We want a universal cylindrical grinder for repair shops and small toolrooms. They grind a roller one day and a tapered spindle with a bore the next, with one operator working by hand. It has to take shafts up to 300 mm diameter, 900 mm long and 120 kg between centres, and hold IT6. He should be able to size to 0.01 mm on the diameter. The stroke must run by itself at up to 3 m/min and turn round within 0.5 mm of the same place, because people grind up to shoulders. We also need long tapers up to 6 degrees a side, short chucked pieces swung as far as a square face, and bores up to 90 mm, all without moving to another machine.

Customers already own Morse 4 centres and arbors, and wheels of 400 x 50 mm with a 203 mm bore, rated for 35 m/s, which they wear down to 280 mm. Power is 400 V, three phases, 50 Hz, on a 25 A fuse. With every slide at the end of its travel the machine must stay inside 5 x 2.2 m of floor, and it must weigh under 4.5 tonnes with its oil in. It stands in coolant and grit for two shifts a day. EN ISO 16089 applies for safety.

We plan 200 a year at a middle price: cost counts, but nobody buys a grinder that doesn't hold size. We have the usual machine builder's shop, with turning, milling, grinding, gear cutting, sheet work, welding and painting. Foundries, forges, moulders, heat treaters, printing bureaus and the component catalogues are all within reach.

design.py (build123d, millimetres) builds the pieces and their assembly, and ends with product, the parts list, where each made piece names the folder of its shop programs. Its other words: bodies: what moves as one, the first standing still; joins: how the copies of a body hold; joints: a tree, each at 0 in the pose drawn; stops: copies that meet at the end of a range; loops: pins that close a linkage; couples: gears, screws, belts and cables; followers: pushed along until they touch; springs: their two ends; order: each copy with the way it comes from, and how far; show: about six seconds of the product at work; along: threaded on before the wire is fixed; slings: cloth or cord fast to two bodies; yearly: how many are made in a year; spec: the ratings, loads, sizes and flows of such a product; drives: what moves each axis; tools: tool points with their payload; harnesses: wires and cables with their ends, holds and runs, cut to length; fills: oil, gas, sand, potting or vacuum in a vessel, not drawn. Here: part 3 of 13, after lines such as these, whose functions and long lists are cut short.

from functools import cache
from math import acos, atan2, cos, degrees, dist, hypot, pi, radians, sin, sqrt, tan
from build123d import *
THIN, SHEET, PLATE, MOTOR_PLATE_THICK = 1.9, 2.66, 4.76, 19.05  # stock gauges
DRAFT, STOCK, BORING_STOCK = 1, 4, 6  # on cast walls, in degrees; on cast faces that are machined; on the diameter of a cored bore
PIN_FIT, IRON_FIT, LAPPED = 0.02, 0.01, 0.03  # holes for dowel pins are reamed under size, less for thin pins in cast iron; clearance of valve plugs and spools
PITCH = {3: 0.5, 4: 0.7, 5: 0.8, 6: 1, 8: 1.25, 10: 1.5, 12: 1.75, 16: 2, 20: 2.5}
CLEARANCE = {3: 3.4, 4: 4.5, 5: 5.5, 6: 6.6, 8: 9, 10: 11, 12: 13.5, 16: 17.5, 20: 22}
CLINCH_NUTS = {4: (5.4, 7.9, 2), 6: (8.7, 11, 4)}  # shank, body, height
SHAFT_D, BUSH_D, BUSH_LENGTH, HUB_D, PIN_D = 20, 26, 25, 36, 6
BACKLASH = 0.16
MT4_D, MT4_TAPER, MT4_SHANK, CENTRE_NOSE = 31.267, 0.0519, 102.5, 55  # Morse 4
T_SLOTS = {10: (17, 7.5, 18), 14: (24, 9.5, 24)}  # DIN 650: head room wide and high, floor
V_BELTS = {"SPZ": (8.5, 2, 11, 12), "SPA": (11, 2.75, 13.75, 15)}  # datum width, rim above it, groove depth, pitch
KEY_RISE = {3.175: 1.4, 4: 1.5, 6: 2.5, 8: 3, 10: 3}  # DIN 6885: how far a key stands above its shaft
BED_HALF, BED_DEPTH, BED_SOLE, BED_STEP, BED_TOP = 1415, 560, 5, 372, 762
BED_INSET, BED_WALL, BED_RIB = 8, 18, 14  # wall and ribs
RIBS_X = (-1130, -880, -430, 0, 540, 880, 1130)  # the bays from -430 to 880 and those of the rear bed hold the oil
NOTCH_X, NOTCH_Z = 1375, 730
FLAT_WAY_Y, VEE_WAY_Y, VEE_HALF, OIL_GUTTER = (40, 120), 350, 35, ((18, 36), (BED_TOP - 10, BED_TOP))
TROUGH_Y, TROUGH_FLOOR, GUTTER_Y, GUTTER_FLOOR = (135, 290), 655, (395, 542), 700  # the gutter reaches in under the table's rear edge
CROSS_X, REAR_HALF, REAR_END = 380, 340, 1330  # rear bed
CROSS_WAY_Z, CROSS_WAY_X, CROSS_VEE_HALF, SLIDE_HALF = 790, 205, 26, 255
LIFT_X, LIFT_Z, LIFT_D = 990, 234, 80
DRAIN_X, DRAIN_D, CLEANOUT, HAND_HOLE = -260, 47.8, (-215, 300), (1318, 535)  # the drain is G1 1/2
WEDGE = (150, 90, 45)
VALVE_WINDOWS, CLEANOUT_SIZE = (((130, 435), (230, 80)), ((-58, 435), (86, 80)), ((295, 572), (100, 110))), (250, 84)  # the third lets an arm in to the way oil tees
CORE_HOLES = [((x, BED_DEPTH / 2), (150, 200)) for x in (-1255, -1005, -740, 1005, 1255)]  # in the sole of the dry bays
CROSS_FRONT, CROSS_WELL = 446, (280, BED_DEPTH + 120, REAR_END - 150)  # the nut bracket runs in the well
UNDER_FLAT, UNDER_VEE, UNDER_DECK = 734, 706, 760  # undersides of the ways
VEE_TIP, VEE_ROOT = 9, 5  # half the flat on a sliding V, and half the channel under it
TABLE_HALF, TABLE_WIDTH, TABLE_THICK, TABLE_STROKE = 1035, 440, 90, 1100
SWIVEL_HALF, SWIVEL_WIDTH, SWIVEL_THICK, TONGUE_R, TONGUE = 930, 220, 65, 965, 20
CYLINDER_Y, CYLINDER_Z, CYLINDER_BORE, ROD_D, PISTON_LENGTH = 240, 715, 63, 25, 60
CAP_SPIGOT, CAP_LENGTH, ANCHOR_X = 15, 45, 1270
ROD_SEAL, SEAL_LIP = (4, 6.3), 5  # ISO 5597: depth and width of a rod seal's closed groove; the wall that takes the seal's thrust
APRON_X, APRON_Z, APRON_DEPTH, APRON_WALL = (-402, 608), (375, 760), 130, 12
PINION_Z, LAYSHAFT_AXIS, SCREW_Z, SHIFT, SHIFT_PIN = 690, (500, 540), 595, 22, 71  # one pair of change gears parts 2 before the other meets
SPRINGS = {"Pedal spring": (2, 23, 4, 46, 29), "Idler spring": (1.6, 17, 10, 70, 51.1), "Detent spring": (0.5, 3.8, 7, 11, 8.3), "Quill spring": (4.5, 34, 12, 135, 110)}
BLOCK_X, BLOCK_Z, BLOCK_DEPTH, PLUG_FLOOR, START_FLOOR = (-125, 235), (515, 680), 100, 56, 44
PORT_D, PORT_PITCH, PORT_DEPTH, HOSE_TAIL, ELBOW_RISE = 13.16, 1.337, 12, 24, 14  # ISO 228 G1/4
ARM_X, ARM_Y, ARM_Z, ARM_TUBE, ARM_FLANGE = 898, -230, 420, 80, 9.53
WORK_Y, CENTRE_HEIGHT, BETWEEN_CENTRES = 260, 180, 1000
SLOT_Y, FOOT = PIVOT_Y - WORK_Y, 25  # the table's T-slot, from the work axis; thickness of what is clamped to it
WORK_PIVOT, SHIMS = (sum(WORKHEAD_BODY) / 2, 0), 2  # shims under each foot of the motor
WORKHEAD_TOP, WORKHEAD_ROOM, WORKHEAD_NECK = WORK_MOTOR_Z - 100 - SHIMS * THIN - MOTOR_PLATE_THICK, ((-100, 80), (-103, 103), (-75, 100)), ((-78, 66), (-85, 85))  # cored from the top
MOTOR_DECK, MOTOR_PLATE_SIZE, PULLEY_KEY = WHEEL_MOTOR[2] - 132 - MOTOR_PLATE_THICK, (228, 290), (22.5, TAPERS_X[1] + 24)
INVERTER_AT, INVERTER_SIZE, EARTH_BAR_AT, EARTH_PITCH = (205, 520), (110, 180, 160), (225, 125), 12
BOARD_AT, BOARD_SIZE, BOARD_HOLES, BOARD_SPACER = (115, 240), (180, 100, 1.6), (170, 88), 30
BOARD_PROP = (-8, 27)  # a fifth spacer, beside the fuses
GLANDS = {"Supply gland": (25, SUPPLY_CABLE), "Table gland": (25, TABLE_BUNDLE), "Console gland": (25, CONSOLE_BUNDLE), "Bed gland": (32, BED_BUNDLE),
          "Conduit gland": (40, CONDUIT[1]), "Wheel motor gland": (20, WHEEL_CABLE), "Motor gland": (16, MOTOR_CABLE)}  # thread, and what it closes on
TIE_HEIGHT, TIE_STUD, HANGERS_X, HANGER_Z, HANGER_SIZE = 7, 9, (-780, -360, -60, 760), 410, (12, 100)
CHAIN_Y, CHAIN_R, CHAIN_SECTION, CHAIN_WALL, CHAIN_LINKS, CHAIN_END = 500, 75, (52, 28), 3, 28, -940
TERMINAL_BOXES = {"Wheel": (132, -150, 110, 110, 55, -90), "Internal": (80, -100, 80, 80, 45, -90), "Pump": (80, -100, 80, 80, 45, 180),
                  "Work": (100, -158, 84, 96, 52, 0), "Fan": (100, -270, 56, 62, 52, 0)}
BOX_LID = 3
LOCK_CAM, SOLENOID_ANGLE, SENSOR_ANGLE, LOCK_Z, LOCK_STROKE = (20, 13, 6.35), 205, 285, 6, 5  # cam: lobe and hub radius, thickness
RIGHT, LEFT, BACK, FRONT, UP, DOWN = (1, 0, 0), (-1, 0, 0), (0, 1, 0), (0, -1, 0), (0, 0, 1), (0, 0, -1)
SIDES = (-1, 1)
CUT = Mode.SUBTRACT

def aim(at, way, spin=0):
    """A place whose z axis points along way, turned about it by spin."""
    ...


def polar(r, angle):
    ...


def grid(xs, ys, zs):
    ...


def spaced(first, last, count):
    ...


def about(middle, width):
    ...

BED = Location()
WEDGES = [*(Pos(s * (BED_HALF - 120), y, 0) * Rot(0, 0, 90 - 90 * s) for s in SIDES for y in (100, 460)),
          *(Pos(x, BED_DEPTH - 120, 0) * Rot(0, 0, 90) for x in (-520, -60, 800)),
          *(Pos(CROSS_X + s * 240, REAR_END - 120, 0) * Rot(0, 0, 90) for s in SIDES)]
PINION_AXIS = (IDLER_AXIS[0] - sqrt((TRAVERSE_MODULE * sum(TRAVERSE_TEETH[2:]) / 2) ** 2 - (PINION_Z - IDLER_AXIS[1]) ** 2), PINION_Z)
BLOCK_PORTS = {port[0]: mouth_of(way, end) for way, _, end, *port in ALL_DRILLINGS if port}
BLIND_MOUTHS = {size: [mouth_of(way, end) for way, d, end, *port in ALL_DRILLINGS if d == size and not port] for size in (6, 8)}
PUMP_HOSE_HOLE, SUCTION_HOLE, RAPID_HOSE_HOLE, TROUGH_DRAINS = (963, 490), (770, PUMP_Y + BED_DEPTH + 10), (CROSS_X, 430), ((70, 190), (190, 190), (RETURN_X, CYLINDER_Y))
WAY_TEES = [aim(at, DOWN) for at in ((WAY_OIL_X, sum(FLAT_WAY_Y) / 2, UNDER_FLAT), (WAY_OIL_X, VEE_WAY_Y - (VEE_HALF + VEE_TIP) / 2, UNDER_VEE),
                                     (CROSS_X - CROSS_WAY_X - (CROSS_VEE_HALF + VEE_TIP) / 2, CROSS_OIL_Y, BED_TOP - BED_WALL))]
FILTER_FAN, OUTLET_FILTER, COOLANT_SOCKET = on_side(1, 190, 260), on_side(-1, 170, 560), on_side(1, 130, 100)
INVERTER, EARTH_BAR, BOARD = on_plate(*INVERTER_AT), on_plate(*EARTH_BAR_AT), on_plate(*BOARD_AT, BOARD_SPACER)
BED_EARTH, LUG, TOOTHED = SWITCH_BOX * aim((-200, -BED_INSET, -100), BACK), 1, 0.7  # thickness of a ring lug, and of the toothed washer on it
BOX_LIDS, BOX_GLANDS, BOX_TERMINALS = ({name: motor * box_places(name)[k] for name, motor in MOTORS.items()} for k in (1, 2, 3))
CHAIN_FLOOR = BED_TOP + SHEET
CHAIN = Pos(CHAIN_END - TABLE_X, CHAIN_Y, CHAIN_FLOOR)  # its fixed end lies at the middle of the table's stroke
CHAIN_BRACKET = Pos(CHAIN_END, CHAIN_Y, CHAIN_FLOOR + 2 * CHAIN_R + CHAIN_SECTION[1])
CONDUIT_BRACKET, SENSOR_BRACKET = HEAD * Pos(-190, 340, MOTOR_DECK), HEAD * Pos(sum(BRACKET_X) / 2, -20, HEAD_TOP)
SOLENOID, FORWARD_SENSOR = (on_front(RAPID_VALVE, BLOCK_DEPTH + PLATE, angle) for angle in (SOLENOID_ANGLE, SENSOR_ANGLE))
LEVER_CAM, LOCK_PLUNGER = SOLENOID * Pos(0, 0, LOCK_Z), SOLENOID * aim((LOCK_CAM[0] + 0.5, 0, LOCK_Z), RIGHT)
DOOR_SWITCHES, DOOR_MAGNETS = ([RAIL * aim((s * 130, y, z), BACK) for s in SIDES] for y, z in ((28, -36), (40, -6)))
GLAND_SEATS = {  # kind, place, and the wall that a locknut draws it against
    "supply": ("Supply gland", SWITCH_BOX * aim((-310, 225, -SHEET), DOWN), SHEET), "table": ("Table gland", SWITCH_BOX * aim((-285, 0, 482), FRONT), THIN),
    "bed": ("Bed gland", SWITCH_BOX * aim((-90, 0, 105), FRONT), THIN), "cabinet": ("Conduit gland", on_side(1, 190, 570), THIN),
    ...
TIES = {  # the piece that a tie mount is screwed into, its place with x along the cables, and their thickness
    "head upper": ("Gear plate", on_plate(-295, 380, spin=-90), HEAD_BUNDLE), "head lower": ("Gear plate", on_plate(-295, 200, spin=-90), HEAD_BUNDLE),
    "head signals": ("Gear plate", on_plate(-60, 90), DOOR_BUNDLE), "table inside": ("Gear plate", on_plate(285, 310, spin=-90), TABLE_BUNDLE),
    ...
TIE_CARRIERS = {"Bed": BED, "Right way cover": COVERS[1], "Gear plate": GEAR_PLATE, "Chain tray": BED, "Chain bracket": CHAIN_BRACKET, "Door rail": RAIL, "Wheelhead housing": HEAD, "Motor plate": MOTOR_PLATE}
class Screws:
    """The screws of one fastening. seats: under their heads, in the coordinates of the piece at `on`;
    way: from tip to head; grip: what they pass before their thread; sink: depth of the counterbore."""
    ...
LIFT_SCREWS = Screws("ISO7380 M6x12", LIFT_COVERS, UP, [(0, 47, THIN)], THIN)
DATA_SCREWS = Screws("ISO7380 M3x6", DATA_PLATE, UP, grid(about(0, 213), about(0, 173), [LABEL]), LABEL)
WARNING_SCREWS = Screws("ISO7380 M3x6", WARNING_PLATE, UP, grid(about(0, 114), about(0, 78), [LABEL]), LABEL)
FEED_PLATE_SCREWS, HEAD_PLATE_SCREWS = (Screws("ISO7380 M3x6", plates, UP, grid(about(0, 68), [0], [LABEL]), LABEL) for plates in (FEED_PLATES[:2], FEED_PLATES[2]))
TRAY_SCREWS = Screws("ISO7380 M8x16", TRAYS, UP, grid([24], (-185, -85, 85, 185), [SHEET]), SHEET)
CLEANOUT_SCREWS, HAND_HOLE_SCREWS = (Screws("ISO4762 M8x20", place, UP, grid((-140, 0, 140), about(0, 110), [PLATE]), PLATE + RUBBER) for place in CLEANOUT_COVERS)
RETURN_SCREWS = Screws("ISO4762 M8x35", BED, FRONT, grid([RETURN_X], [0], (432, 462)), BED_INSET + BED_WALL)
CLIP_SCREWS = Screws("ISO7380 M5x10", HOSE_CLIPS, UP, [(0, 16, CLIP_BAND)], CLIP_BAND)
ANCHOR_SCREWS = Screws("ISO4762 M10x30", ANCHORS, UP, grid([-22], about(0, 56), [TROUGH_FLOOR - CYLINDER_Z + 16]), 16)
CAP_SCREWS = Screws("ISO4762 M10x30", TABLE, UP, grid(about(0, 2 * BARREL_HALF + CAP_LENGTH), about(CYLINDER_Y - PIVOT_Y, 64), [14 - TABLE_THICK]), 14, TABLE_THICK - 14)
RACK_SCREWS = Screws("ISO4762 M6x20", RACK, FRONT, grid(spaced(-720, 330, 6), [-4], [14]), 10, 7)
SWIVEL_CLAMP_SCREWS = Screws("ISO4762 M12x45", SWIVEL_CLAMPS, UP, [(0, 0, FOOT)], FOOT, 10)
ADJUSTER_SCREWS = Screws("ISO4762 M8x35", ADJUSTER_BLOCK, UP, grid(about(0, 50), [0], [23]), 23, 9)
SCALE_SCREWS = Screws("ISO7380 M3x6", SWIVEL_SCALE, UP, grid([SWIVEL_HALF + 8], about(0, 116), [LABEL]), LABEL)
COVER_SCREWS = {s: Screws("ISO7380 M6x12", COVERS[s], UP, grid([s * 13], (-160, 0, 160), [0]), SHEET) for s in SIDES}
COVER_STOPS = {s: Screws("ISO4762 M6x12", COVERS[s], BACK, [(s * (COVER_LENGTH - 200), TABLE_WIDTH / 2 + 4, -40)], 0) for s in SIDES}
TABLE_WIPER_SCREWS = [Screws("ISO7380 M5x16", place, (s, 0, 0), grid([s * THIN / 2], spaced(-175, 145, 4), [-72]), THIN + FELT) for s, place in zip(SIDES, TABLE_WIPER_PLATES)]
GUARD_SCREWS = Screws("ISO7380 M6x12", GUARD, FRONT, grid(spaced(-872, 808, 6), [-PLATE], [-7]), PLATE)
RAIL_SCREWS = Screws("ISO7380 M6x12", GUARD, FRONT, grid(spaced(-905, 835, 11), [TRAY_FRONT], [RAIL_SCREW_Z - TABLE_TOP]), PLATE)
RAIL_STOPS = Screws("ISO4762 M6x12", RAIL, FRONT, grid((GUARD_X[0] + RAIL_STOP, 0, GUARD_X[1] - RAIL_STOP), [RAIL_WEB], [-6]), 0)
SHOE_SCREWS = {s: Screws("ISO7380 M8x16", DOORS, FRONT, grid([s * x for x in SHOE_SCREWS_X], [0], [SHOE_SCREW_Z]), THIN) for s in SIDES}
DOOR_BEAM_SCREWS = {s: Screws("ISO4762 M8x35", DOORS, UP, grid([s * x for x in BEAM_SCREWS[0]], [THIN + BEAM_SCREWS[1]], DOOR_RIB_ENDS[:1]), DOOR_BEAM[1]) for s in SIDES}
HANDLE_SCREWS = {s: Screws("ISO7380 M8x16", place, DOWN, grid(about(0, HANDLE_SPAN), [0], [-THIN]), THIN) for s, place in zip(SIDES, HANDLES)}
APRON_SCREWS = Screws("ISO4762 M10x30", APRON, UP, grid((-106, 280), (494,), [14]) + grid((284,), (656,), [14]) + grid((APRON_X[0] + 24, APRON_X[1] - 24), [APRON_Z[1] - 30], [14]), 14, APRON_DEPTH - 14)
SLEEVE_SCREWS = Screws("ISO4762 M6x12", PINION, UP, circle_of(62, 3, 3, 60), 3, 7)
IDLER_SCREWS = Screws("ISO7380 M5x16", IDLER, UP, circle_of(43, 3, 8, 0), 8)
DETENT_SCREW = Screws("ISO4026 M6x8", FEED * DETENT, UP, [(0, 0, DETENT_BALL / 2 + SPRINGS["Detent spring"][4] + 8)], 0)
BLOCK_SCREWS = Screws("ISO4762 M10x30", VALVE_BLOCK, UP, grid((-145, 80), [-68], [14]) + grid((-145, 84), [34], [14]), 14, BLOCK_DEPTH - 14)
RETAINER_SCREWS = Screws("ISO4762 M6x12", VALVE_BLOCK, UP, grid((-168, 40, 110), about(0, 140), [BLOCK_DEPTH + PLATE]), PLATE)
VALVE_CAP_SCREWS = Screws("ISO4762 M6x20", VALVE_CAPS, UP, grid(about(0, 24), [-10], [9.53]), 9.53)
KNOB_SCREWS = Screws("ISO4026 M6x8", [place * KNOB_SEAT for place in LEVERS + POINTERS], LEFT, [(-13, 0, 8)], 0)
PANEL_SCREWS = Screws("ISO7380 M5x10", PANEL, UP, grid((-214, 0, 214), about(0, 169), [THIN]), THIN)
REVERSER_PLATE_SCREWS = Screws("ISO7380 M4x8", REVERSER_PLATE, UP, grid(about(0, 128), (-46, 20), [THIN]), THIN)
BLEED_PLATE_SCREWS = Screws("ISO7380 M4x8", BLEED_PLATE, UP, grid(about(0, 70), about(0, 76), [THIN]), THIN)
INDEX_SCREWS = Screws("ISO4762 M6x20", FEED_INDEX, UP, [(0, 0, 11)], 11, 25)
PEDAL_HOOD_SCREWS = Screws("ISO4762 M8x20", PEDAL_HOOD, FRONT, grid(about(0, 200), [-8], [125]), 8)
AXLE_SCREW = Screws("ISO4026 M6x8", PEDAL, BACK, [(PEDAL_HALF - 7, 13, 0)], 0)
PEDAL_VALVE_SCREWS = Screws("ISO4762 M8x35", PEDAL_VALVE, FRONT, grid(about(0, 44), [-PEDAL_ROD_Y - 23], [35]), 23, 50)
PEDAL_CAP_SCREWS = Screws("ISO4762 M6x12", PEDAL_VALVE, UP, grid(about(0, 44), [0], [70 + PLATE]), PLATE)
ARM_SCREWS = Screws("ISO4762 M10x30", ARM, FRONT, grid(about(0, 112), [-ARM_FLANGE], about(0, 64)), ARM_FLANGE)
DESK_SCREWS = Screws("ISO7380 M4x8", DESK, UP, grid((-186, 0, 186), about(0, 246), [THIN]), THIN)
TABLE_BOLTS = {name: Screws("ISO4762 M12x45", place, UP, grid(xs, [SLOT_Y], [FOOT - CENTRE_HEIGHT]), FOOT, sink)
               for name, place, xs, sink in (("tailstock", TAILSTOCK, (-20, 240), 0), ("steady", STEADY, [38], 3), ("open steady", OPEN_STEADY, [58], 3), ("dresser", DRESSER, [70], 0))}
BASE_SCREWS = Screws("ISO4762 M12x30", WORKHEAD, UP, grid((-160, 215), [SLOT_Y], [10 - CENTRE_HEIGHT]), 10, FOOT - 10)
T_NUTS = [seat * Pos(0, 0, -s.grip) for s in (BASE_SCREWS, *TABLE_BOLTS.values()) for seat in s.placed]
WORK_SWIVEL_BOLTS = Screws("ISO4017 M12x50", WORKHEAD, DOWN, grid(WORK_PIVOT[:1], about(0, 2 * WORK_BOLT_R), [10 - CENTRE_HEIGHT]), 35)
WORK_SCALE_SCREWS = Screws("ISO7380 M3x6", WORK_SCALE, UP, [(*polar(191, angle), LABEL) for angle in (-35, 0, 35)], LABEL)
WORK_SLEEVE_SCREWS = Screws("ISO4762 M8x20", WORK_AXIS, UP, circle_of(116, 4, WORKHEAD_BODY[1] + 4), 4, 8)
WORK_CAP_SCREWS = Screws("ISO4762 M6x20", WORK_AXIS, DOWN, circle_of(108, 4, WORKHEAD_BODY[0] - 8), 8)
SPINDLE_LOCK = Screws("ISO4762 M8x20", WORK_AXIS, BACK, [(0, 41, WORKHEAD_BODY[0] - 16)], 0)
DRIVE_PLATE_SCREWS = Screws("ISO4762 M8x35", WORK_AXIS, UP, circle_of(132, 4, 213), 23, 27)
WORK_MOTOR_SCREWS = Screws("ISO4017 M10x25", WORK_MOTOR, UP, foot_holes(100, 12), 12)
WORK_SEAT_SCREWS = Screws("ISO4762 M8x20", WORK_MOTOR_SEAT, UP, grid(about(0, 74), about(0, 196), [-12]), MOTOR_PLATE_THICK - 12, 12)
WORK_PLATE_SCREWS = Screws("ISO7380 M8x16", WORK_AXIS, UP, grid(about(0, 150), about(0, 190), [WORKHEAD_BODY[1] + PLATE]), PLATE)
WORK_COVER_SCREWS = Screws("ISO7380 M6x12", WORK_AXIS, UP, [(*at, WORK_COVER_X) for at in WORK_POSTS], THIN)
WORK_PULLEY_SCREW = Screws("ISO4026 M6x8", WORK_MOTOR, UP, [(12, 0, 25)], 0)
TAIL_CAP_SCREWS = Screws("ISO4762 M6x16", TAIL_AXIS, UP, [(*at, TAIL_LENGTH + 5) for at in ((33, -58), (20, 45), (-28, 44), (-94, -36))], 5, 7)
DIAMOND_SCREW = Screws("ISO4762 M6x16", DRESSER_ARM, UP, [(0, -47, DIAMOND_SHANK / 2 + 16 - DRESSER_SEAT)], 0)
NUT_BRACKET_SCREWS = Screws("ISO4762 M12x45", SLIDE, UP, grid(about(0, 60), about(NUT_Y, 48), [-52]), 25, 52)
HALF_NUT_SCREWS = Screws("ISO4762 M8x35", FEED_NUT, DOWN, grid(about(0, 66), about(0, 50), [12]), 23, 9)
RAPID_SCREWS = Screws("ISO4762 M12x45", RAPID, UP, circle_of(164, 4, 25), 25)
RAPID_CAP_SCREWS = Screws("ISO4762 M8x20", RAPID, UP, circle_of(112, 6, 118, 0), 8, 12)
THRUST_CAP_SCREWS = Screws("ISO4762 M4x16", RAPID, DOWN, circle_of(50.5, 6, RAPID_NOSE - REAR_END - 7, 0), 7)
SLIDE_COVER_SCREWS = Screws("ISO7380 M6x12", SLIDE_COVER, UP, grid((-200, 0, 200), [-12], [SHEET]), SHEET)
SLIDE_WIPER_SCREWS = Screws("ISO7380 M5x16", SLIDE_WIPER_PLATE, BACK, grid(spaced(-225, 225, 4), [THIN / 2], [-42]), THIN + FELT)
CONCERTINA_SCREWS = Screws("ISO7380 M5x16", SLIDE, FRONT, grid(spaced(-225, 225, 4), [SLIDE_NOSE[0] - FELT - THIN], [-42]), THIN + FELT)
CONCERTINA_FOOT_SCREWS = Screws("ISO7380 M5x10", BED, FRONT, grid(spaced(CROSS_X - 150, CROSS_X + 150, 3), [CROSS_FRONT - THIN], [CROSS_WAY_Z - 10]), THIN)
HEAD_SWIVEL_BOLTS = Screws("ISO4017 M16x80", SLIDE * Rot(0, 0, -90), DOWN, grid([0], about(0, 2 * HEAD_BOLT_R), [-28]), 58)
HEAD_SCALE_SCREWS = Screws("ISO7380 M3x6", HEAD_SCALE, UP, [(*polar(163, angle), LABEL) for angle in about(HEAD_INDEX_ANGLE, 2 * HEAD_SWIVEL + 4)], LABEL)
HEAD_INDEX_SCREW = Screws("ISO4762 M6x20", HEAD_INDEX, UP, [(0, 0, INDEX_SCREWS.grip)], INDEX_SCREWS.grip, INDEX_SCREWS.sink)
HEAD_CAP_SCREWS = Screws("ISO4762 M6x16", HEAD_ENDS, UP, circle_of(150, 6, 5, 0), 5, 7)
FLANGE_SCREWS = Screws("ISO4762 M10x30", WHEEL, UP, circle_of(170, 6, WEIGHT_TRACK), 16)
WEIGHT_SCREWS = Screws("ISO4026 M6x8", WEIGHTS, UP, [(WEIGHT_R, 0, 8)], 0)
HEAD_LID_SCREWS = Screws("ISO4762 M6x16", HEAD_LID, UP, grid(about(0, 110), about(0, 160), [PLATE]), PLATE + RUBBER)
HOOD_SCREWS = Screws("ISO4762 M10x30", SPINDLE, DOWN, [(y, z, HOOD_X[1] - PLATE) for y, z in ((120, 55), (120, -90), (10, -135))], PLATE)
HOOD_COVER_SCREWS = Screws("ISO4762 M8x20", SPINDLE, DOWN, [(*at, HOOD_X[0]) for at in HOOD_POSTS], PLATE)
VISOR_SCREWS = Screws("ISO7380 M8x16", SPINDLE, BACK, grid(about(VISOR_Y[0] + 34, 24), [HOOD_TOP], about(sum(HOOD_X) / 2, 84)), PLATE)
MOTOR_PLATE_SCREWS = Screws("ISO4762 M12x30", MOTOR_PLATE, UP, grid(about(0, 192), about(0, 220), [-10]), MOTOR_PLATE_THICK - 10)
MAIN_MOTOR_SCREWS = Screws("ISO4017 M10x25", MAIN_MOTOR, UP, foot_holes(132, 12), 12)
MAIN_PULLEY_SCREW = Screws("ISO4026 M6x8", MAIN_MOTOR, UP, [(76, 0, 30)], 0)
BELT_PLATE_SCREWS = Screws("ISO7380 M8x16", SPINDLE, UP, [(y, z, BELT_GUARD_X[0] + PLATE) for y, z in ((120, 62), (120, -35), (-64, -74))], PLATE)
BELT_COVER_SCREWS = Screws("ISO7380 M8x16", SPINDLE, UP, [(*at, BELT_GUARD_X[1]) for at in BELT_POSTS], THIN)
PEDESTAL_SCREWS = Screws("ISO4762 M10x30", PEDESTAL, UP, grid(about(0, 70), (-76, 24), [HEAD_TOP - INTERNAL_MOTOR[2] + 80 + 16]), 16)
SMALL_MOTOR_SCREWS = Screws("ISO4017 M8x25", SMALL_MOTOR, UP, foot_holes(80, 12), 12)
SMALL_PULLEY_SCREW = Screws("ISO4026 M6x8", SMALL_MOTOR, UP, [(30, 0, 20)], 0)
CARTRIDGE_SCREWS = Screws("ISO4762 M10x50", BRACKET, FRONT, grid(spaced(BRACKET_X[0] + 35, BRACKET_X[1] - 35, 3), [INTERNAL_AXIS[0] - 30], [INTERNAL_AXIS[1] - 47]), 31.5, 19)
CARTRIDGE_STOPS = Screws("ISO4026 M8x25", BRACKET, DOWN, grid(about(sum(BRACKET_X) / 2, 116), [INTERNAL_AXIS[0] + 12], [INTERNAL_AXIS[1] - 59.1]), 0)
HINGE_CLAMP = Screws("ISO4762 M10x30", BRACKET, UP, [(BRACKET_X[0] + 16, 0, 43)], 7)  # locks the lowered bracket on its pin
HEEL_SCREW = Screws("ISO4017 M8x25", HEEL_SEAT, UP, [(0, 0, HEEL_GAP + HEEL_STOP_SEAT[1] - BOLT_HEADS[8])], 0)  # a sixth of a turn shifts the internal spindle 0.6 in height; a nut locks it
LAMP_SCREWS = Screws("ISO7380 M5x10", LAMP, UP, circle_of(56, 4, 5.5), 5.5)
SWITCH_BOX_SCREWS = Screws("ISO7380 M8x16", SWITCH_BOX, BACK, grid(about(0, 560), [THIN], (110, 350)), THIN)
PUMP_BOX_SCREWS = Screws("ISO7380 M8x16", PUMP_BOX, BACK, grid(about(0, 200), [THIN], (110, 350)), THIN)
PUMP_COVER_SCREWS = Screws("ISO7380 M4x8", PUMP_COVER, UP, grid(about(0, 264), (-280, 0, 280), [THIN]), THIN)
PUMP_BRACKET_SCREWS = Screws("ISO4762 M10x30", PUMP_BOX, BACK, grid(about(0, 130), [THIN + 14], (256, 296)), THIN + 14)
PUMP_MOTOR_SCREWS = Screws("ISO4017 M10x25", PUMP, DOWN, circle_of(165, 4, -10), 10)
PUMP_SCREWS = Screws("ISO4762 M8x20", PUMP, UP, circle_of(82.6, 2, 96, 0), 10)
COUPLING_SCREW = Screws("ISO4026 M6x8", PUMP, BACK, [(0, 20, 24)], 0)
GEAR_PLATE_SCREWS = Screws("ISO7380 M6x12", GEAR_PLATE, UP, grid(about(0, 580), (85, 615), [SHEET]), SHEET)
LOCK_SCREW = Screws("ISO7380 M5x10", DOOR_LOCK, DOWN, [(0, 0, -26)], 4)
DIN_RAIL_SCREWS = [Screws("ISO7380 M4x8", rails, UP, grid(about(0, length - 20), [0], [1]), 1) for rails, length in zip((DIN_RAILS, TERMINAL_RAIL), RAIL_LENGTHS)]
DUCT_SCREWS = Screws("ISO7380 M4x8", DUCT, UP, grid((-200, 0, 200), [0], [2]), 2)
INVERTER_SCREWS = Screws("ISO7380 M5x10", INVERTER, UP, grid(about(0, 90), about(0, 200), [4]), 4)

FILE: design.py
EARTH_BAR_SCREWS = Screws("ISO7380 M5x10", EARTH_BAR, UP, grid(about(0, 6 * EARTH_PITCH), [0], [4]), 4)
BOARD_SCREWS = Screws("ISO7380 M3x6", BOARD, UP, [*grid(*(about(0, span) for span in BOARD_HOLES), BOARD_SIZE[2:]), (*BOARD_PROP, BOARD_SIZE[2])], BOARD_SIZE[2])
SOCKET_SCREWS = Screws("ISO7380 M4x8", COOLANT_SOCKET, UP, grid(about(0, 60), about(0, 60), [4]), 4)
BOX_SCREWS = {name: Screws("ISO7380 M4x8", BOX_LIDS[name], UP, grid(about(0, box[2] - 13), about(0, box[3] - 13), [BOX_LID]), BOX_LID) for name, box in TERMINAL_BOXES.items()}
CHAIN_TRAY_SCREWS = Screws("ISO7380 M5x10", BED, UP, grid(spaced(-1120, -130, 5), [BED_DEPTH - BED_WALL / 2], [CHAIN_FLOOR]), SHEET)
CHAIN_BRACKET_SCREWS = Screws("ISO7380 M8x16", CHAIN_BRACKET, BACK, grid((-50, 20), [TABLE_WIDTH + PLATE - CHAIN_Y], [-140]), PLATE)
CHAIN_SCREWS = [Screws("ISO7380 M5x10", place, (0, 0, s), grid([15], about(0, 29), [s * CHAIN_WALL]), CHAIN_WALL) for s, place in ((1, CHAIN), (-1, CHAIN_BRACKET))]
CONDUIT_BRACKET_SCREWS = Screws("ISO7380 M8x16", CONDUIT_BRACKET, UP, grid((115, 150), [10], [PLATE]), PLATE)
SENSOR_BRACKET_SCREWS = Screws("ISO7380 M5x10", SENSOR_BRACKET, UP, grid(about(0, 24), [22], [SHEET]), SHEET)
SOLENOID_SCREWS = Screws("ISO7380 M3x6", SOLENOID, UP, grid([42], about(0, 26), [2]), 2)
SENSOR_SCREWS = Screws("ISO7380 M3x6", FORWARD_SENSOR, UP, grid((32, 44), [0], [2]), 2, 6)
CAM_SCREW = Screws("ISO4026 M3x8", LEVER_CAM, LEFT, [(2 - LOCK_CAM[1], 0, 0)], 0)  # its tip sits in the stem
DOOR_SWITCH_SCREWS = Screws("ISO4762 M4x16", DOOR_SWITCHES, UP, grid(about(0, 22), [9], [8]), 8, 17)
MAGNET_SCREWS = [Screws("ISO4762 M4x16", place, UP, grid(about(0, 22), [9], [8]), 8, 5) for place in DOOR_MAGNETS]
PANEL_NUTS = [seat * aim((0, 0, -screws.grip - THIN), DOWN) for screws in (DESK_SCREWS, PUMP_COVER_SCREWS, SOCKET_SCREWS) for seat in screws.placed]
BED_EARTH_SCREW = Screws("ISO7380 M6x12", BED_EARTH, UP, [(0, 0, LUG + TOOTHED)], LUG + TOOTHED)

# ---------------------------------------------------------------- Features
# Each works on the BuildPart that is open. Across X an outline is (y, z), across Y (x, z), across Z (x, y).


def outline(points):
    """A face from corners (u, v), or (u, v, radius) where they are rounded."""
    if sum(a[0] * b[1] - a[1] * b[0] for a, b in zip(points, [*points[1:], points[0]])) < 0:
        points = points[::-1]
    with BuildSketch() as sketch:
        Polygon(*[p[:2] for p in points], align=None)
        for u, v, *radius in points:
            if radius and radius[0]:
                fillet(sketch.vertices().sort_by_distance((u, v, 0))[0], radius[0])
    return sketch.sketch


def plane_at(axis, level):
    return {"X": Plane.YZ.offset(level), "Y": Plane.XZ.offset(-level), "Z": Plane.XY.offset(level)}[axis] if isinstance(axis, str) else Plane(axis).offset(level)


def raise_face(face, axis, span, mode=Mode.ADD):
    low, high = sorted(span)
    plane = plane_at(axis, high if axis == "Y" else low)
    extrude(plane * face, amount=high - low, dir=plane.z_dir, mode=mode)


def lean(height):
    """How far a cast wall leans over its height."""
    return height * tan(radians(DRAFT))


def drafted(axis, points, base, tip, r=0, mode=Mode.ADD):
    """A cast body, or with twice the draft a cast pocket, that narrows from base to tip, where its edges are rounded by r. points: corners or a sketch."""
    start = plane_at(axis, base)
    height = start.to_local_coords(plane_at(axis, tip).origin).Z
    with BuildPart() as form:
        extrude((points if isinstance(points, Sketch) else outline(points)).face(), abs(height), taper=DRAFT * (2 if mode == CUT else 1))
        if r:
            fillet(form.edges().group_by(Axis.Z)[-1], r)
        if height < 0:
            mirror(about=Plane.XY, mode=Mode.REPLACE)
    add(start.location * form.part, mode=mode)


def cast_prism(axis, points, span, parting=0):
    """Drafted both ways from the parting."""
    for end in span:
        drafted(axis, points, parting, end)


def cored_room(axis, points, span, r):
    """The room that a core leaves: a prism whose ends are rounded by r."""
    with BuildPart() as room:
        prism(axis, points, span)
        fillet([edge for end in (0, -1) for edge in room.edges().group_by(getattr(Axis, axis))[end]], r)
    return room.part


def cast_bosses(centres, d, root, tip, r=4):
    """Drafted bosses along z, with a fillet at the wall that they stand on."""
    foot, sunk = d + 2 * lean(abs(tip - root)), root + (1 if tip < root else -1)
    for centre in centres:
        turned([(0, tip), (d, tip), (foot, root, r), (foot + 2 * r + 1, root), (foot + 2 * r + 1, sunk), (0, sunk)], at=Pos(*centre[:2], 0))


def blend(casting, r, *levels):
    """Fillets a casting's sharp inside corners: those at these heights, or all."""
    def is_corner(edge):
        middle = edge.position_at(0.5)
        sides = [face.normal_at(middle) for face, rim in rims if edge in rim]
        return sides[0].dot(sides[-1]) < 0.8 and casting.part.is_inside(middle + (sides[0] - sides[-1]) * 0.1)

    rims = [(face, set(face.edges())) for face in casting.faces()]
    fillet([edge for edge in casting.edges() if (not levels or any(abs(edge.center().Z - z) < 1.5 for z in levels)) and is_corner(edge)], r)


def prism(axis, points, span, mode=Mode.ADD):
    raise_face(outline(points), axis, span, mode)


def pads(axis, centres, size, span, r=0, mode=Mode.ADD):
    """Rectangles of one size, with corner radius r."""
    with BuildSketch() as sketch:
        with Locations(*centres):
            RectangleRounded(*size, r) if r else Rectangle(*size)
    raise_face(sketch.sketch, axis, span, mode)


def block(x, y, z, r=0, mode=Mode.ADD):
    pads("Z", [(sum(x) / 2, sum(y) / 2)], (abs(x[1] - x[0]), abs(y[1] - y[0])), z, r, mode)


def bosses(axis, centres, d, span, mode=Mode.ADD):
    with BuildSketch() as sketch:
        with Locations(*[tuple(c[:2]) for c in centres]):
            Circle(d / 2)
    raise_face(sketch.sketch, axis, span, mode)


def bores(axis, centres, d, span):
    bosses(axis, centres, d, span, CUT)


AXIS = [(0, 0)]


def hexagon(across_flats, span, mode=Mode.ADD, axis="Z"):
    prism(axis, [polar(across_flats / sqrt(3), 60 * k) for k in range(6)], span, mode)


def turned(profile, mode=Mode.ADD, at=Location()):
    """Revolves corners (diameter, z) or (diameter, z, radius) about the z axis of `at`."""
    face = Plane.XZ * outline([(d / 2, *rest) for d, *rest in profile])
    revolve(at * face, Axis.Z.located(at), mode=mode)


def stepped(start, *steps, bore=0, edge=0.5, at=Location()):
    """A shaft or sleeve from z = start, in steps (diameter, up to z), with both ends chamfered."""
    profile, z = [], start
    for d, end in steps:
        profile += [(d, z), (d, end)]
        z = end
    if edge:
        first, last = steps[0][0], steps[-1][0]
        profile = [(first - 2 * edge, start), (first, start + edge), *profile[1:-1], (last, z - edge), (last - 2 * edge, z)]
    turned([(bore, start), *profile, (bore, z)], at=at)


def cross_holes(*heights, d=PIN_D - PIN_FIT, reach=30):
    bores("X", [(0, z) for z in heights], d, (-reach, reach))


def relieved(d, pitch):
    """DIN 76: the diameter of the groove in which a thread runs out."""
    return round(d - 1.5 * pitch - 0.1, 1)


def chamfered_bore(d, span, edge=0.5):
    low, high = span
    turned([(0, low), (d + 2 * edge, low), (d, low + edge), (d, high - edge), (d + 2 * edge, high), (0, high)], CUT)


def arc_slots(r, starts, sweep, width, span, centre=(0, 0)):
    with BuildSketch() as sketch:
        for start in starts:
            SlotArc(Edge.make_three_point_arc(*(polar(r, start + sweep * k / 2) for k in range(3))), width)
    raise_face(sketch.sketch, Pos(centre), span, CUT)


def slots(axis, centres, travel, width, span, turn=0):
    with BuildSketch() as sketch:
        with Locations(*[tuple(c[:2]) for c in centres]):
            SlotCenterToCenter(travel, width, rotation=turn)
    raise_face(sketch.sketch, axis, span, CUT)


def mirrored(half):
    """An outline that is symmetric about u = 0, from its right half."""
    return [*half, *((-u, *rest) for u, *rest in half[::-1])]


def t_slot(throat):
    """Corners (across, depth) of a T-slot."""
    wide, high, floor = T_SLOTS[throat]
    return mirrored([(throat / 2, 0), (throat / 2, floor - high), (wide / 2, floor - high), (wide / 2, floor)])


@cache
def drill(*profile):
    with BuildPart() as tool:
        turned([(0, profile[0][1]), *profile, (0, profile[-1][1])])
    return tool.part


def twist_drill(d, depth):
    """With its point: 140 degrees, or 118 on a gun drill."""
    return drill((d, 0), (d, -depth), (0.2, -depth - (0.3 if depth > 9.5 * d else 0.18) * d))


def drilled(tool, places):
    add([place * tool for place in places], mode=CUT)


def bore_table(*rows):
    """Plain holes, in rows of (mouths, diameter, depth)."""
    add([mouth * drill((d, 0), (d, -depth)) for mouths, d, depth in rows for mouth in mouths], mode=CUT)


def screw_holes(screws, place=None):
    """Clearance holes and counterbores, in the piece that the screws hold or in the one at `place`."""
    d, head = CLEARANCE[screws.d], round(1.5 * screws.d + 2.5)
    counterbore = [(head, screws.sink + 0.5), (head, 0)] if screws.sink else []
    drilled(drill(*counterbore, (d, 0), (d, -screws.grip)), screws.seen_from(place))


def tap(d, depth, mouth=0, pitch=0):
    """A tapped hole for a thread that reaches to -depth: two pitches more of thread, and two of core hole."""
    p = pitch or PITCH[d]
    return drill((d, mouth), (d, -depth - 2 * p), (round(d - p + 0.01, 1), -depth - 2 * p), (round(d - p + 0.01, 1), -depth - 4 * p))


def tapped_holes(place, *fastenings):
    add([seat * tap(s.d, s.length, 0.5 - s.grip) for s in fastenings for seat in s.seen_from(place)], mode=CUT)


EYE_BOLTS = {"Lower table": (16, 27, [Pos(s * 620, -60, 0) for s in SIDES]), "Cross slide": (12, 20, [Pos(s * 228, 60, 0) for s in SIDES]),
             "Valve block": (10, 17, [aim((0, (BLOCK_Z[1] - BLOCK_Z[0]) / 2, 60), BACK)]),
             "Workhead body": (10, 17, [Pos(WORK_PIVOT[0], s * 97, WORKHEAD_TOP) for s in SIDES]), "Wheelhead housing": (16, 27, [Pos(0, 285, MOTOR_DECK)])}  # DIN 580: thread, length, seats


def eye_bolt_holes(name):
    d, length, places = EYE_BOLTS[name]
    drilled(tap(d, length), places)


def tie_seats(name):
    return [TIE_CARRIERS[name].inverse() * place for carrier, place, _ in TIES.values() if carrier == name]


def tie_holes(name):
    drilled(tap(6, TIE_STUD), tie_seats(name))

def gland_holes(home, *names):
    for kind, place, wall in map(GLAND_SEATS.get, names):
        bores(home.inverse() * place, AXIS, GLANDS[kind][0] + 0.5, (-wall, 0))


def tapped_through(screws, place=None, above=3):
    """Threads that end in a bore, for screws whose tips bear on what lies in it."""
    drilled(drill((screws.d, above), (screws.d, -screws.length - 1)), screws.seen_from(place))


def clinch_holes(screws, place):
    d = CLINCH_NUTS[screws.d][0]
    drilled(drill((d, 0), (d, -screws.length)), screws.seen_from(place))


def shifted(points, by, closed=False):
    """A line of corners moved to its left."""
    corners, result = [Vector(*p[:2]) for p in points], []
    for k, corner in enumerate(corners):
        ways = [(b - a).normalized() for a, b, there in ((corners[k - 1], corner, closed or k), (corner, corners[(k + 1) % len(corners)], closed or k + 1 < len(corners))) if there]
        first, last = (Vector(-w.Y, w.X) for w in (ways[0], ways[-1]))
        moved = corner + (first + last) * (by / (1 + first.dot(last)))
        result.append((moved.X, moved.Y))
    return result


def folded(axis, line, t, span, more=0):
    """Sheet of thickness t to the left of a line of corners, bent to an inside radius of t and `more`."""
    left = [0, *(1 if (b[0] - a[0]) * (c[1] - b[1]) > (b[1] - a[1]) * (c[0] - b[0]) else 2 for a, b, c in zip(line, line[1:], line[2:])), 0]
    near = [(*p, t * (3 - k) + more if k else 0) for p, k in zip(line, left)]
    far = [(*p, t * k + more if k else 0) for p, k in zip(shifted(line, t), left)]
    prism(axis, near + far[::-1], span)


def pan(corners, depths, t):
    """Sheet under z = 0 with flanges folded down. corners: its outside, anticlockwise; depths: one an edge, 0 for no flange."""
    base = shifted(corners, 2 * t, closed=True)
    prism("Z", base, (-t, 0))
    for a, b, depth in zip(base, [*base[1:], base[0]], depths):
        way, length = (Vector(*a) - Vector(*b)).normalized(), dist(a, b)
        edge = Location(Plane((*b, 0), (-way.Y, way.X, 0), way))
        if depth:
            with BuildSketch() as bend:
                with Locations((0, -2 * t)):
                    Circle(2 * t)
                    Circle(t, mode=CUT)
                    Rectangle(2 * t, 2 * t, align=Align.MIN, mode=Mode.INTERSECT)
            raise_face(bend.sketch, edge, (0, length))
            pads(edge, [(1.5 * t, -2.5 * t)], (t, t), (0, length))
            pads(edge, [(1.5 * t, -(depth + 3 * t) / 2)], (t, depth - 3 * t), (-0.7 * t, length + 0.7 * t))
        else:
            pads(edge, [(t, -t / 2)], (2 * t, t), (0, length))


def rectangle(u, v, *radius):
    return [(u[0], v[0], *radius), (u[1], v[0], *radius), (u[1], v[1], *radius), (u[0], v[1], *radius)]


def gear_teeth(module, teeth, span):
    """An involute spur gear, 20 degrees, with a tooth on +x."""
    pitch = module * teeth / 2
    base, tip, root = pitch * cos(radians(20)), pitch + module, pitch - 1.25 * module
    involute = lambda r: tan(acos(base / r)) - acos(base / r)
    half = lambda r: degrees((pi * module - BACKLASH) / (4 * pitch) + involute(pitch) - involute(max(r, base)))
    flank = spaced(max(base, root), tip, 3)
    edges = []
    for k in range(teeth):
        turn = 360 * k / teeth
        for s in SIDES:
            edges.append(Edge.make_three_point_arc(*(polar(r, turn + s * half(r)) for r in flank)))
            if root < base:
                edges.append(Edge.make_line(*(polar(r, turn + s * half(r)) for r in (root, base))))
        edges.append(Edge.make_three_point_arc(*(polar(tip, turn + s * half(tip)) for s in (-1, 0, 1))))
        edges.append(Edge.make_three_point_arc(*(polar(root, a) for a in spaced(turn + half(root), turn + 360 / teeth - half(root), 3))))
    raise_face(Face(Wire(edges)), "Z", span)


def rack_gaps(place, module, first, last, span):
    """Tooth gaps along x of `place`, open toward its -y, with the pitch line on its x axis."""
    half = lambda depth: (pi * module + BACKLASH) / 4 - depth * tan(radians(20))
    gap = outline(mirrored([(half(-2 * module), -2 * module), (half(1.25 * module), 1.25 * module)]))
    with BuildSketch() as sketch:
        with Locations(*[(k * pi * module, 0) for k in range(first, last + 1)]):
            add(gap)
    raise_face(sketch.sketch, place, span, CUT)


def groove_half(section, datum_d, above):
    """Half the width of a V groove at a height above its datum line."""
    angle = 38 if datum_d > {"SPZ": 80, "SPA": 118}[section] else 34
    return V_BELTS[section][0] / 2 + above * tan(radians(angle / 2))


def groove_places(section, middle, count):
    return spaced(*about(middle, (count - 1) * V_BELTS[section][3]), count)


def v_grooves(section, datum_d, middle, count):
    _, rim, depth, _ = V_BELTS[section]
    for z in groove_places(section, middle, count):
        turned([(datum_d + 2 * h, z + s * groove_half(section, datum_d, h)) for h, s in ((rim, -1), (rim, 1), (rim - depth, 1), (rim - depth, -1))], CUT)


def oil_ports(places, depth, d=5):
    """G1/4, spot-faced, with a passage to `depth`."""
    core, floor = round(PORT_D - PORT_PITCH, 1), -PORT_DEPTH - 2.5
    drilled(drill((23, 3), (23, 0), (PORT_D, 0), (PORT_D, -PORT_DEPTH), (core, -PORT_DEPTH), (core, floor), (d, floor), (d, -depth)), places)


def face_seal_seats(places, bore):
    """Counterbores for O-rings of cord 2, squeezed by a fifth."""
    drilled(drill((bore + 4, 0), (bore + 4, -1.6)), places)


def face_seals(places, bore):
    return at_all([place * Pos(0, 0, -0.8) for place in places], o_ring(bore, 2))


def coil_spring(name):
    """The room that its coils take, as fitted."""
    wire, outside, _, _, fitted = SPRINGS[name]
    return ring(outside - 2 * wire, outside, fitted)


def seal_groove(d, z, side, at=Location()):
    """For an O-ring of cord 3, squeezed by a fifth: in a bore (side 1) or on a piston (-1) of diameter d."""
    turned(rectangle(sorted((d - side, d + side * 4.8)), about(z, 4)), CUT, at)


def rod_seal_groove(d, mouth, at=Location()):
    """A closed groove behind the mouth of a rod's bore."""
    turned(rectangle((d - 1, d + 2 * ROD_SEAL[0]), (mouth - SEAL_LIP - ROD_SEAL[1], mouth - SEAL_LIP)), CUT, at)


def keyed_bore(d, key, span):
    """DIN 6885, with the keyway toward +y."""
    bores("Z", AXIS, d, span)
    block(about(0, key), (0, d / 2 + KEY_RISE[key] + 0.3), span, mode=CUT)


def morse_socket(mouth, inward):
    """Morse 4."""
    depth = MT4_SHANK + 5
    turned([(0, mouth), (MT4_D, mouth), (MT4_D - MT4_TAPER * depth, mouth + inward * depth), (0, mouth + inward * depth)], CUT)


TABLE_EDGE = SLOT_Y - SWIVEL_WIDTH / 2


def cast_foot(x, rear, high=FOOT, r=0):
    """The foot of what stands on the swivel table, about the work axis, with a lip over the table's front edge; moulded from its sole."""
    parting = -CENTRE_HEIGHT - STOCK
    drafted("Z", rectangle(x, (TABLE_EDGE - 12, rear), 4), parting, high - CENTRE_HEIGHT, r)
    drafted("Z", rectangle(x, (TABLE_EDGE - 12, TABLE_EDGE + STOCK), 4), parting, -CENTRE_HEIGHT - 12)


def cast_side_foot(x, rear=80, parting=0):
    """The same, moulded from the side."""
    sole, lip, top = -CENTRE_HEIGHT - STOCK, -CENTRE_HEIGHT - 12, FOOT - CENTRE_HEIGHT + 3
    cast_prism("X", [(TABLE_EDGE - 12, lip), (TABLE_EDGE + STOCK, lip), (TABLE_EDGE + STOCK, sole), (rear, sole), (rear, top, 6), (TABLE_EDGE - 12, top, 6)], x, parting)


def milled_sole(screws):
    block((-300, 300), (TABLE_EDGE, 200), (-CENTRE_HEIGHT - 20, -CENTRE_HEIGHT), mode=CUT)
    screw_holes(screws)


def seats(screws):
    return [tuple(seat.position) for seat in screws.local]


def rj45_mouth(place):
    """For an RJ45 plug and its latch."""
    pads(place, [(0, -1.5)], (12, 7), (-13, 0), mode=CUT)
    pads(place, [(0, 3)], (4, 4), (-13, 0), mode=CUT)


# ---------------------------------------------------------------- Bed


def bed_course(middle, half, z, *radius):
    """Corners (x, z) of a part of the bed. It is moulded ways down, so its ends lean in toward the sole."""
    return [(middle + u, v, *radius) for u, v in mirrored([(half - lean(BED_TOP - level), level) for level in z])]


def vee_way(middle, top, half):
    return [(middle + u, top + v) for u, v in mirrored([(half, 0), (VEE_ROOT, VEE_ROOT - half)])]


# Channels that gather the spent way oil, with their floors: the roots of the V ways, shut at both ends, and a gutter round the flat cross way
CROSS_GUTTER = [(CROSS_X + SLIDE_HALF - 9, CROSS_FRONT + 12), (CROSS_X + SLIDE_HALF - 9, REAR_END - 36), (CROSS_X - CROSS_WAY_X, REAR_END - 36)]
OIL_CHANNELS = [(rectangle(about(0, 2 * NOTCH_X - 30), about(VEE_WAY_Y, 2 * VEE_ROOT), 4), BED_TOP - VEE_HALF - 2),
                (rectangle(about(CROSS_X - CROSS_WAY_X, 2 * VEE_ROOT), (BED_DEPTH + 10, REAR_END - 15), 4), CROSS_WAY_Z - CROSS_VEE_HALF - 2),
                ([(*corner, 3) for corner in shifted(CROSS_GUTTER, 4) + shifted(CROSS_GUTTER, -4)[::-1]], CROSS_WAY_Z - 6)]
# Pads on the walls, machined flush: the face's y, the side that it looks to, and its extent in x and z
BED_PADS = [(0, -1, (APRON_X[0] - 4, APRON_X[1] + 4), (BED_STEP, BED_TOP)), (0, -1, about(ARM_X, 150), about(ARM_Z, 94)), (REAR_END, 1, about(CROSS_X, 160), about(SCREW_Z, 160)),
            (BED_DEPTH - BED_INSET, 1, about(CLEANOUT[0], 316), about(CLEANOUT[1], 138)), (BED_DEPTH, 1, about(HAND_HOLE[0], 138), about(HAND_HOLE[1], 316))]
REAR_WINDOWS = [(CLEANOUT, CLEANOUT_SIZE), (HAND_HOLE, CLEANOUT_SIZE[::-1])]
# Seats in the cylinder trough, machined flush
ANCHOR_SEATS = [(sorted((s * (ANCHOR_X - 45), s * (ANCHOR_X + 30))), about(CYLINDER_Y, 84)) for s in SIDES]


def bed_bay(axis, points, span, r):
    """The room between two ribs; the fillets at their roots meet in mitres."""
    with BuildPart() as bay:
        add(cored_room(axis, [corner[:2] for corner in points], span, r))
        prism(axis, points, span, Mode.INTERSECT)
    return bay.part


@cache
def bed_casting():
    """T-shaped and ribbed: table ways in front, cross ways behind, oil in the middle bays."""
    inner, floor, roof, top = BED_INSET + BED_WALL, BED_SOLE + BED_WALL, BED_TOP - BED_WALL, BED_TOP + STOCK
    room = [(inner, floor, 8), (BED_DEPTH - inner, floor, 8), (BED_DEPTH - inner, GUTTER_FLOOR - BED_WALL, 8), (GUTTER_Y[0] - BED_WALL, GUTTER_FLOOR - BED_WALL),
            (GUTTER_Y[0] - BED_WALL, UNDER_VEE, 8), (VEE_WAY_Y - 14, UNDER_VEE), (TROUGH_Y[1] + BED_WALL, UNDER_FLAT, 7),
            (TROUGH_Y[1] + BED_WALL, TROUGH_FLOOR - BED_WALL), (TROUGH_Y[0] - BED_WALL, TROUGH_FLOOR - BED_WALL), (TROUGH_Y[0] - BED_WALL, UNDER_FLAT, 8), (inner, UNDER_FLAT, 8)]
    rear_room, vee = bed_course(CROSS_X, REAR_HALF - inner, (floor, roof), 12), CROSS_X - CROSS_WAY_X
    rear_room[2:2] = [(CROSS_X + SLIDE_HALF - 6, roof), (CROSS_X + SLIDE_HALF - 26, UNDER_DECK, 12), (vee + 38, UNDER_DECK, 12), (vee + 18, roof)]
    last = BED_HALF - inner - 10 + BED_RIB / 2
    walls, lifts = [-last, *RIBS_X, last], [(s * LIFT_X, LIFT_Z) for s in SIDES]
    with BuildPart() as casting:
        for inset, z in ((0, (BED_STEP, BED_TOP)), (BED_INSET, (BED_SOLE, BED_STEP))):
            with BuildPart() as course:
                prism("Y", bed_course(0, BED_HALF - inset, z), (inset, BED_DEPTH - inset))
                prism("Y", bed_course(CROSS_X, REAR_HALF - inset, z), (BED_DEPTH - inset, REAR_END - inset))
                fillet([edge for edge in course.edges() if z[0] + 1 < edge.center().Z < z[1] - 1], 8)
        blend(casting, 3, BED_STEP)
        drafted("Z", rectangle(about(0, 2 * NOTCH_X + 10), (0, BED_DEPTH)), BED_TOP, top)
        # Cored bays, rib windows and core holes
        with BuildPart(mode=CUT):
            pads("X", [(BED_DEPTH / 2, 440)], (340, 280), (RIBS_X[0] - 20, RIBS_X[-1] + 20), 60)
            pads("X", [(BED_DEPTH / 2 - 60, 80)], (200, 90), (RIBS_X[3] - 20, RIBS_X[4] + 20), 30)
            for centre, size in CORE_HOLES:
                pads("Z", [centre], size, (0, floor + 1), 40)
            pads("Y", [(CROSS_X, 500)], (360, 460), (920, 960), 60)
            pads("Y", [(CROSS_X - 90, 390)], (360, 220), (BED_DEPTH - 40, BED_DEPTH + 1), 50)
            for y in ((BED_DEPTH - 40, BED_DEPTH + 10), (920, 960)):  # the rear bays are part of the tank
                pads("Y", [(CROSS_X - 90, 80)], (200, 90), y, 30)
            for centre, size in REAR_WINDOWS:
                pads("Y", [centre], size, (BED_DEPTH - 40, BED_DEPTH), 25)
            for centre, size in VALVE_WINDOWS:
                pads("Y", [centre], size, (0, inner + 1), 20)
        add([*(bed_bay("X", room, (left + BED_RIB / 2, right - BED_RIB / 2), 6) for left, right in zip(walls, walls[1:])),
             *(bed_bay("Y", rear_room, y, 8) for y in ((BED_DEPTH, 930), (930 + BED_RIB, REAR_END - inner)))], mode=CUT)
        # Ledges for the end trays, tubes for the lifting bars, boss for the rack pinion, pockets for the levelling wedges
        for s in SIDES:
            prism("Y", [(s * (NOTCH_X - BED_WALL), BED_TOP), (s * (NOTCH_X - BED_WALL), NOTCH_Z - BED_WALL, 12), (s * last, NOTCH_Z - BED_WALL), (s * last, BED_TOP)], (inner - 1, GUTTER_Y[0]))
        bosses("Y", lifts, LIFT_D + 2 * BED_RIB, (inner, BED_DEPTH - inner))
        bores("Y", lifts, LIFT_D, (0, BED_DEPTH))
        bosses("Y", [tuple(seat.position)[::2] for seat in PEDAL_HOOD_SCREWS.placed], 36, (inner - 1, inner + 8))  # they keep these holes blind, under the oil
        bosses("Y", [PINION_AXIS], 76, (inner - 1, TROUGH_Y[0]))
        block(about(PINION_AXIS[0], 2 * BED_RIB), (inner - 1, TROUGH_Y[0]), (PINION_Z, roof))
        bosses("Z", [tuple(WAY_TEES[1].position)], 48, (UNDER_VEE, UNDER_FLAT + 2))
        with BuildPart(mode=Mode.PRIVATE) as boss:
            half = WEDGE[1] / 2 + 30  # it reaches into the wall, so that the pocket is shut off from the tank
            prism("Z", [(-100, -half, 12), (97, -half), (97, half), (-100, half, 12)], (BED_SOLE, WEDGE[2] + BED_WALL))
        with BuildPart(mode=Mode.PRIVATE) as pocket:
            drafted("Z", rectangle(about(25, WEDGE[0] + 64), about(0, WEDGE[1] + 14), 8), 0, WEDGE[2], 4)
        add([place * boss.part for place in WEDGES])
        add([place * pocket.part for place in WEDGES], mode=CUT)
        # Cylinder trough, coolant gutter, and the deck of the cross ways that bridges it
        add([cored_room("X", rectangle(TROUGH_Y, (TROUGH_FLOOR, top + 20), 6), about(0, 2 * BED_HALF - 60), 5),
             cored_room("X", rectangle(GUTTER_Y, (GUTTER_FLOOR, top + 20), 6), about(0, 2 * NOTCH_X - 40), 5)], mode=CUT)
        bores("Z", TROUGH_DRAINS, 60, (TROUGH_FLOOR - BED_WALL, TROUGH_FLOOR))
        deck = about(CROSS_X, 2 * (SLIDE_HALF + STOCK))
        block(deck, (CROSS_FRONT - STOCK, GUTTER_Y[1]), (GUTTER_FLOOR, BED_TOP))
        drafted("Z", rectangle(deck, (CROSS_FRONT - STOCK, REAR_END)), BED_TOP, CROSS_WAY_Z + STOCK)
        pier = CROSS_FRONT - STOCK + BED_RIB
        prism("X", [(pier, GUTTER_FLOOR, 6), (pier, BED_TOP - 6, 30), (GUTTER_Y[1], BED_TOP - 6, 12), (GUTTER_Y[1], GUTTER_FLOOR, 6)], deck, CUT)
        block(about(CROSS_X, CROSS_WELL[0]), CROSS_WELL[1:], (BED_TOP - 60, CROSS_WAY_Z + STOCK), 30, CUT)
        for axis, middle, level, half, span in (("X", VEE_WAY_Y, BED_TOP, VEE_HALF, about(0, 2 * NOTCH_X)), ("Y", CROSS_X - CROSS_WAY_X, CROSS_WAY_Z, CROSS_VEE_HALF, (CROSS_FRONT - 10, REAR_END))):
            prism(axis, [(middle + u, level + v) for u, v in mirrored([(half - 2, STOCK), (6, 12 - half)])], span, CUT)
    return casting.part
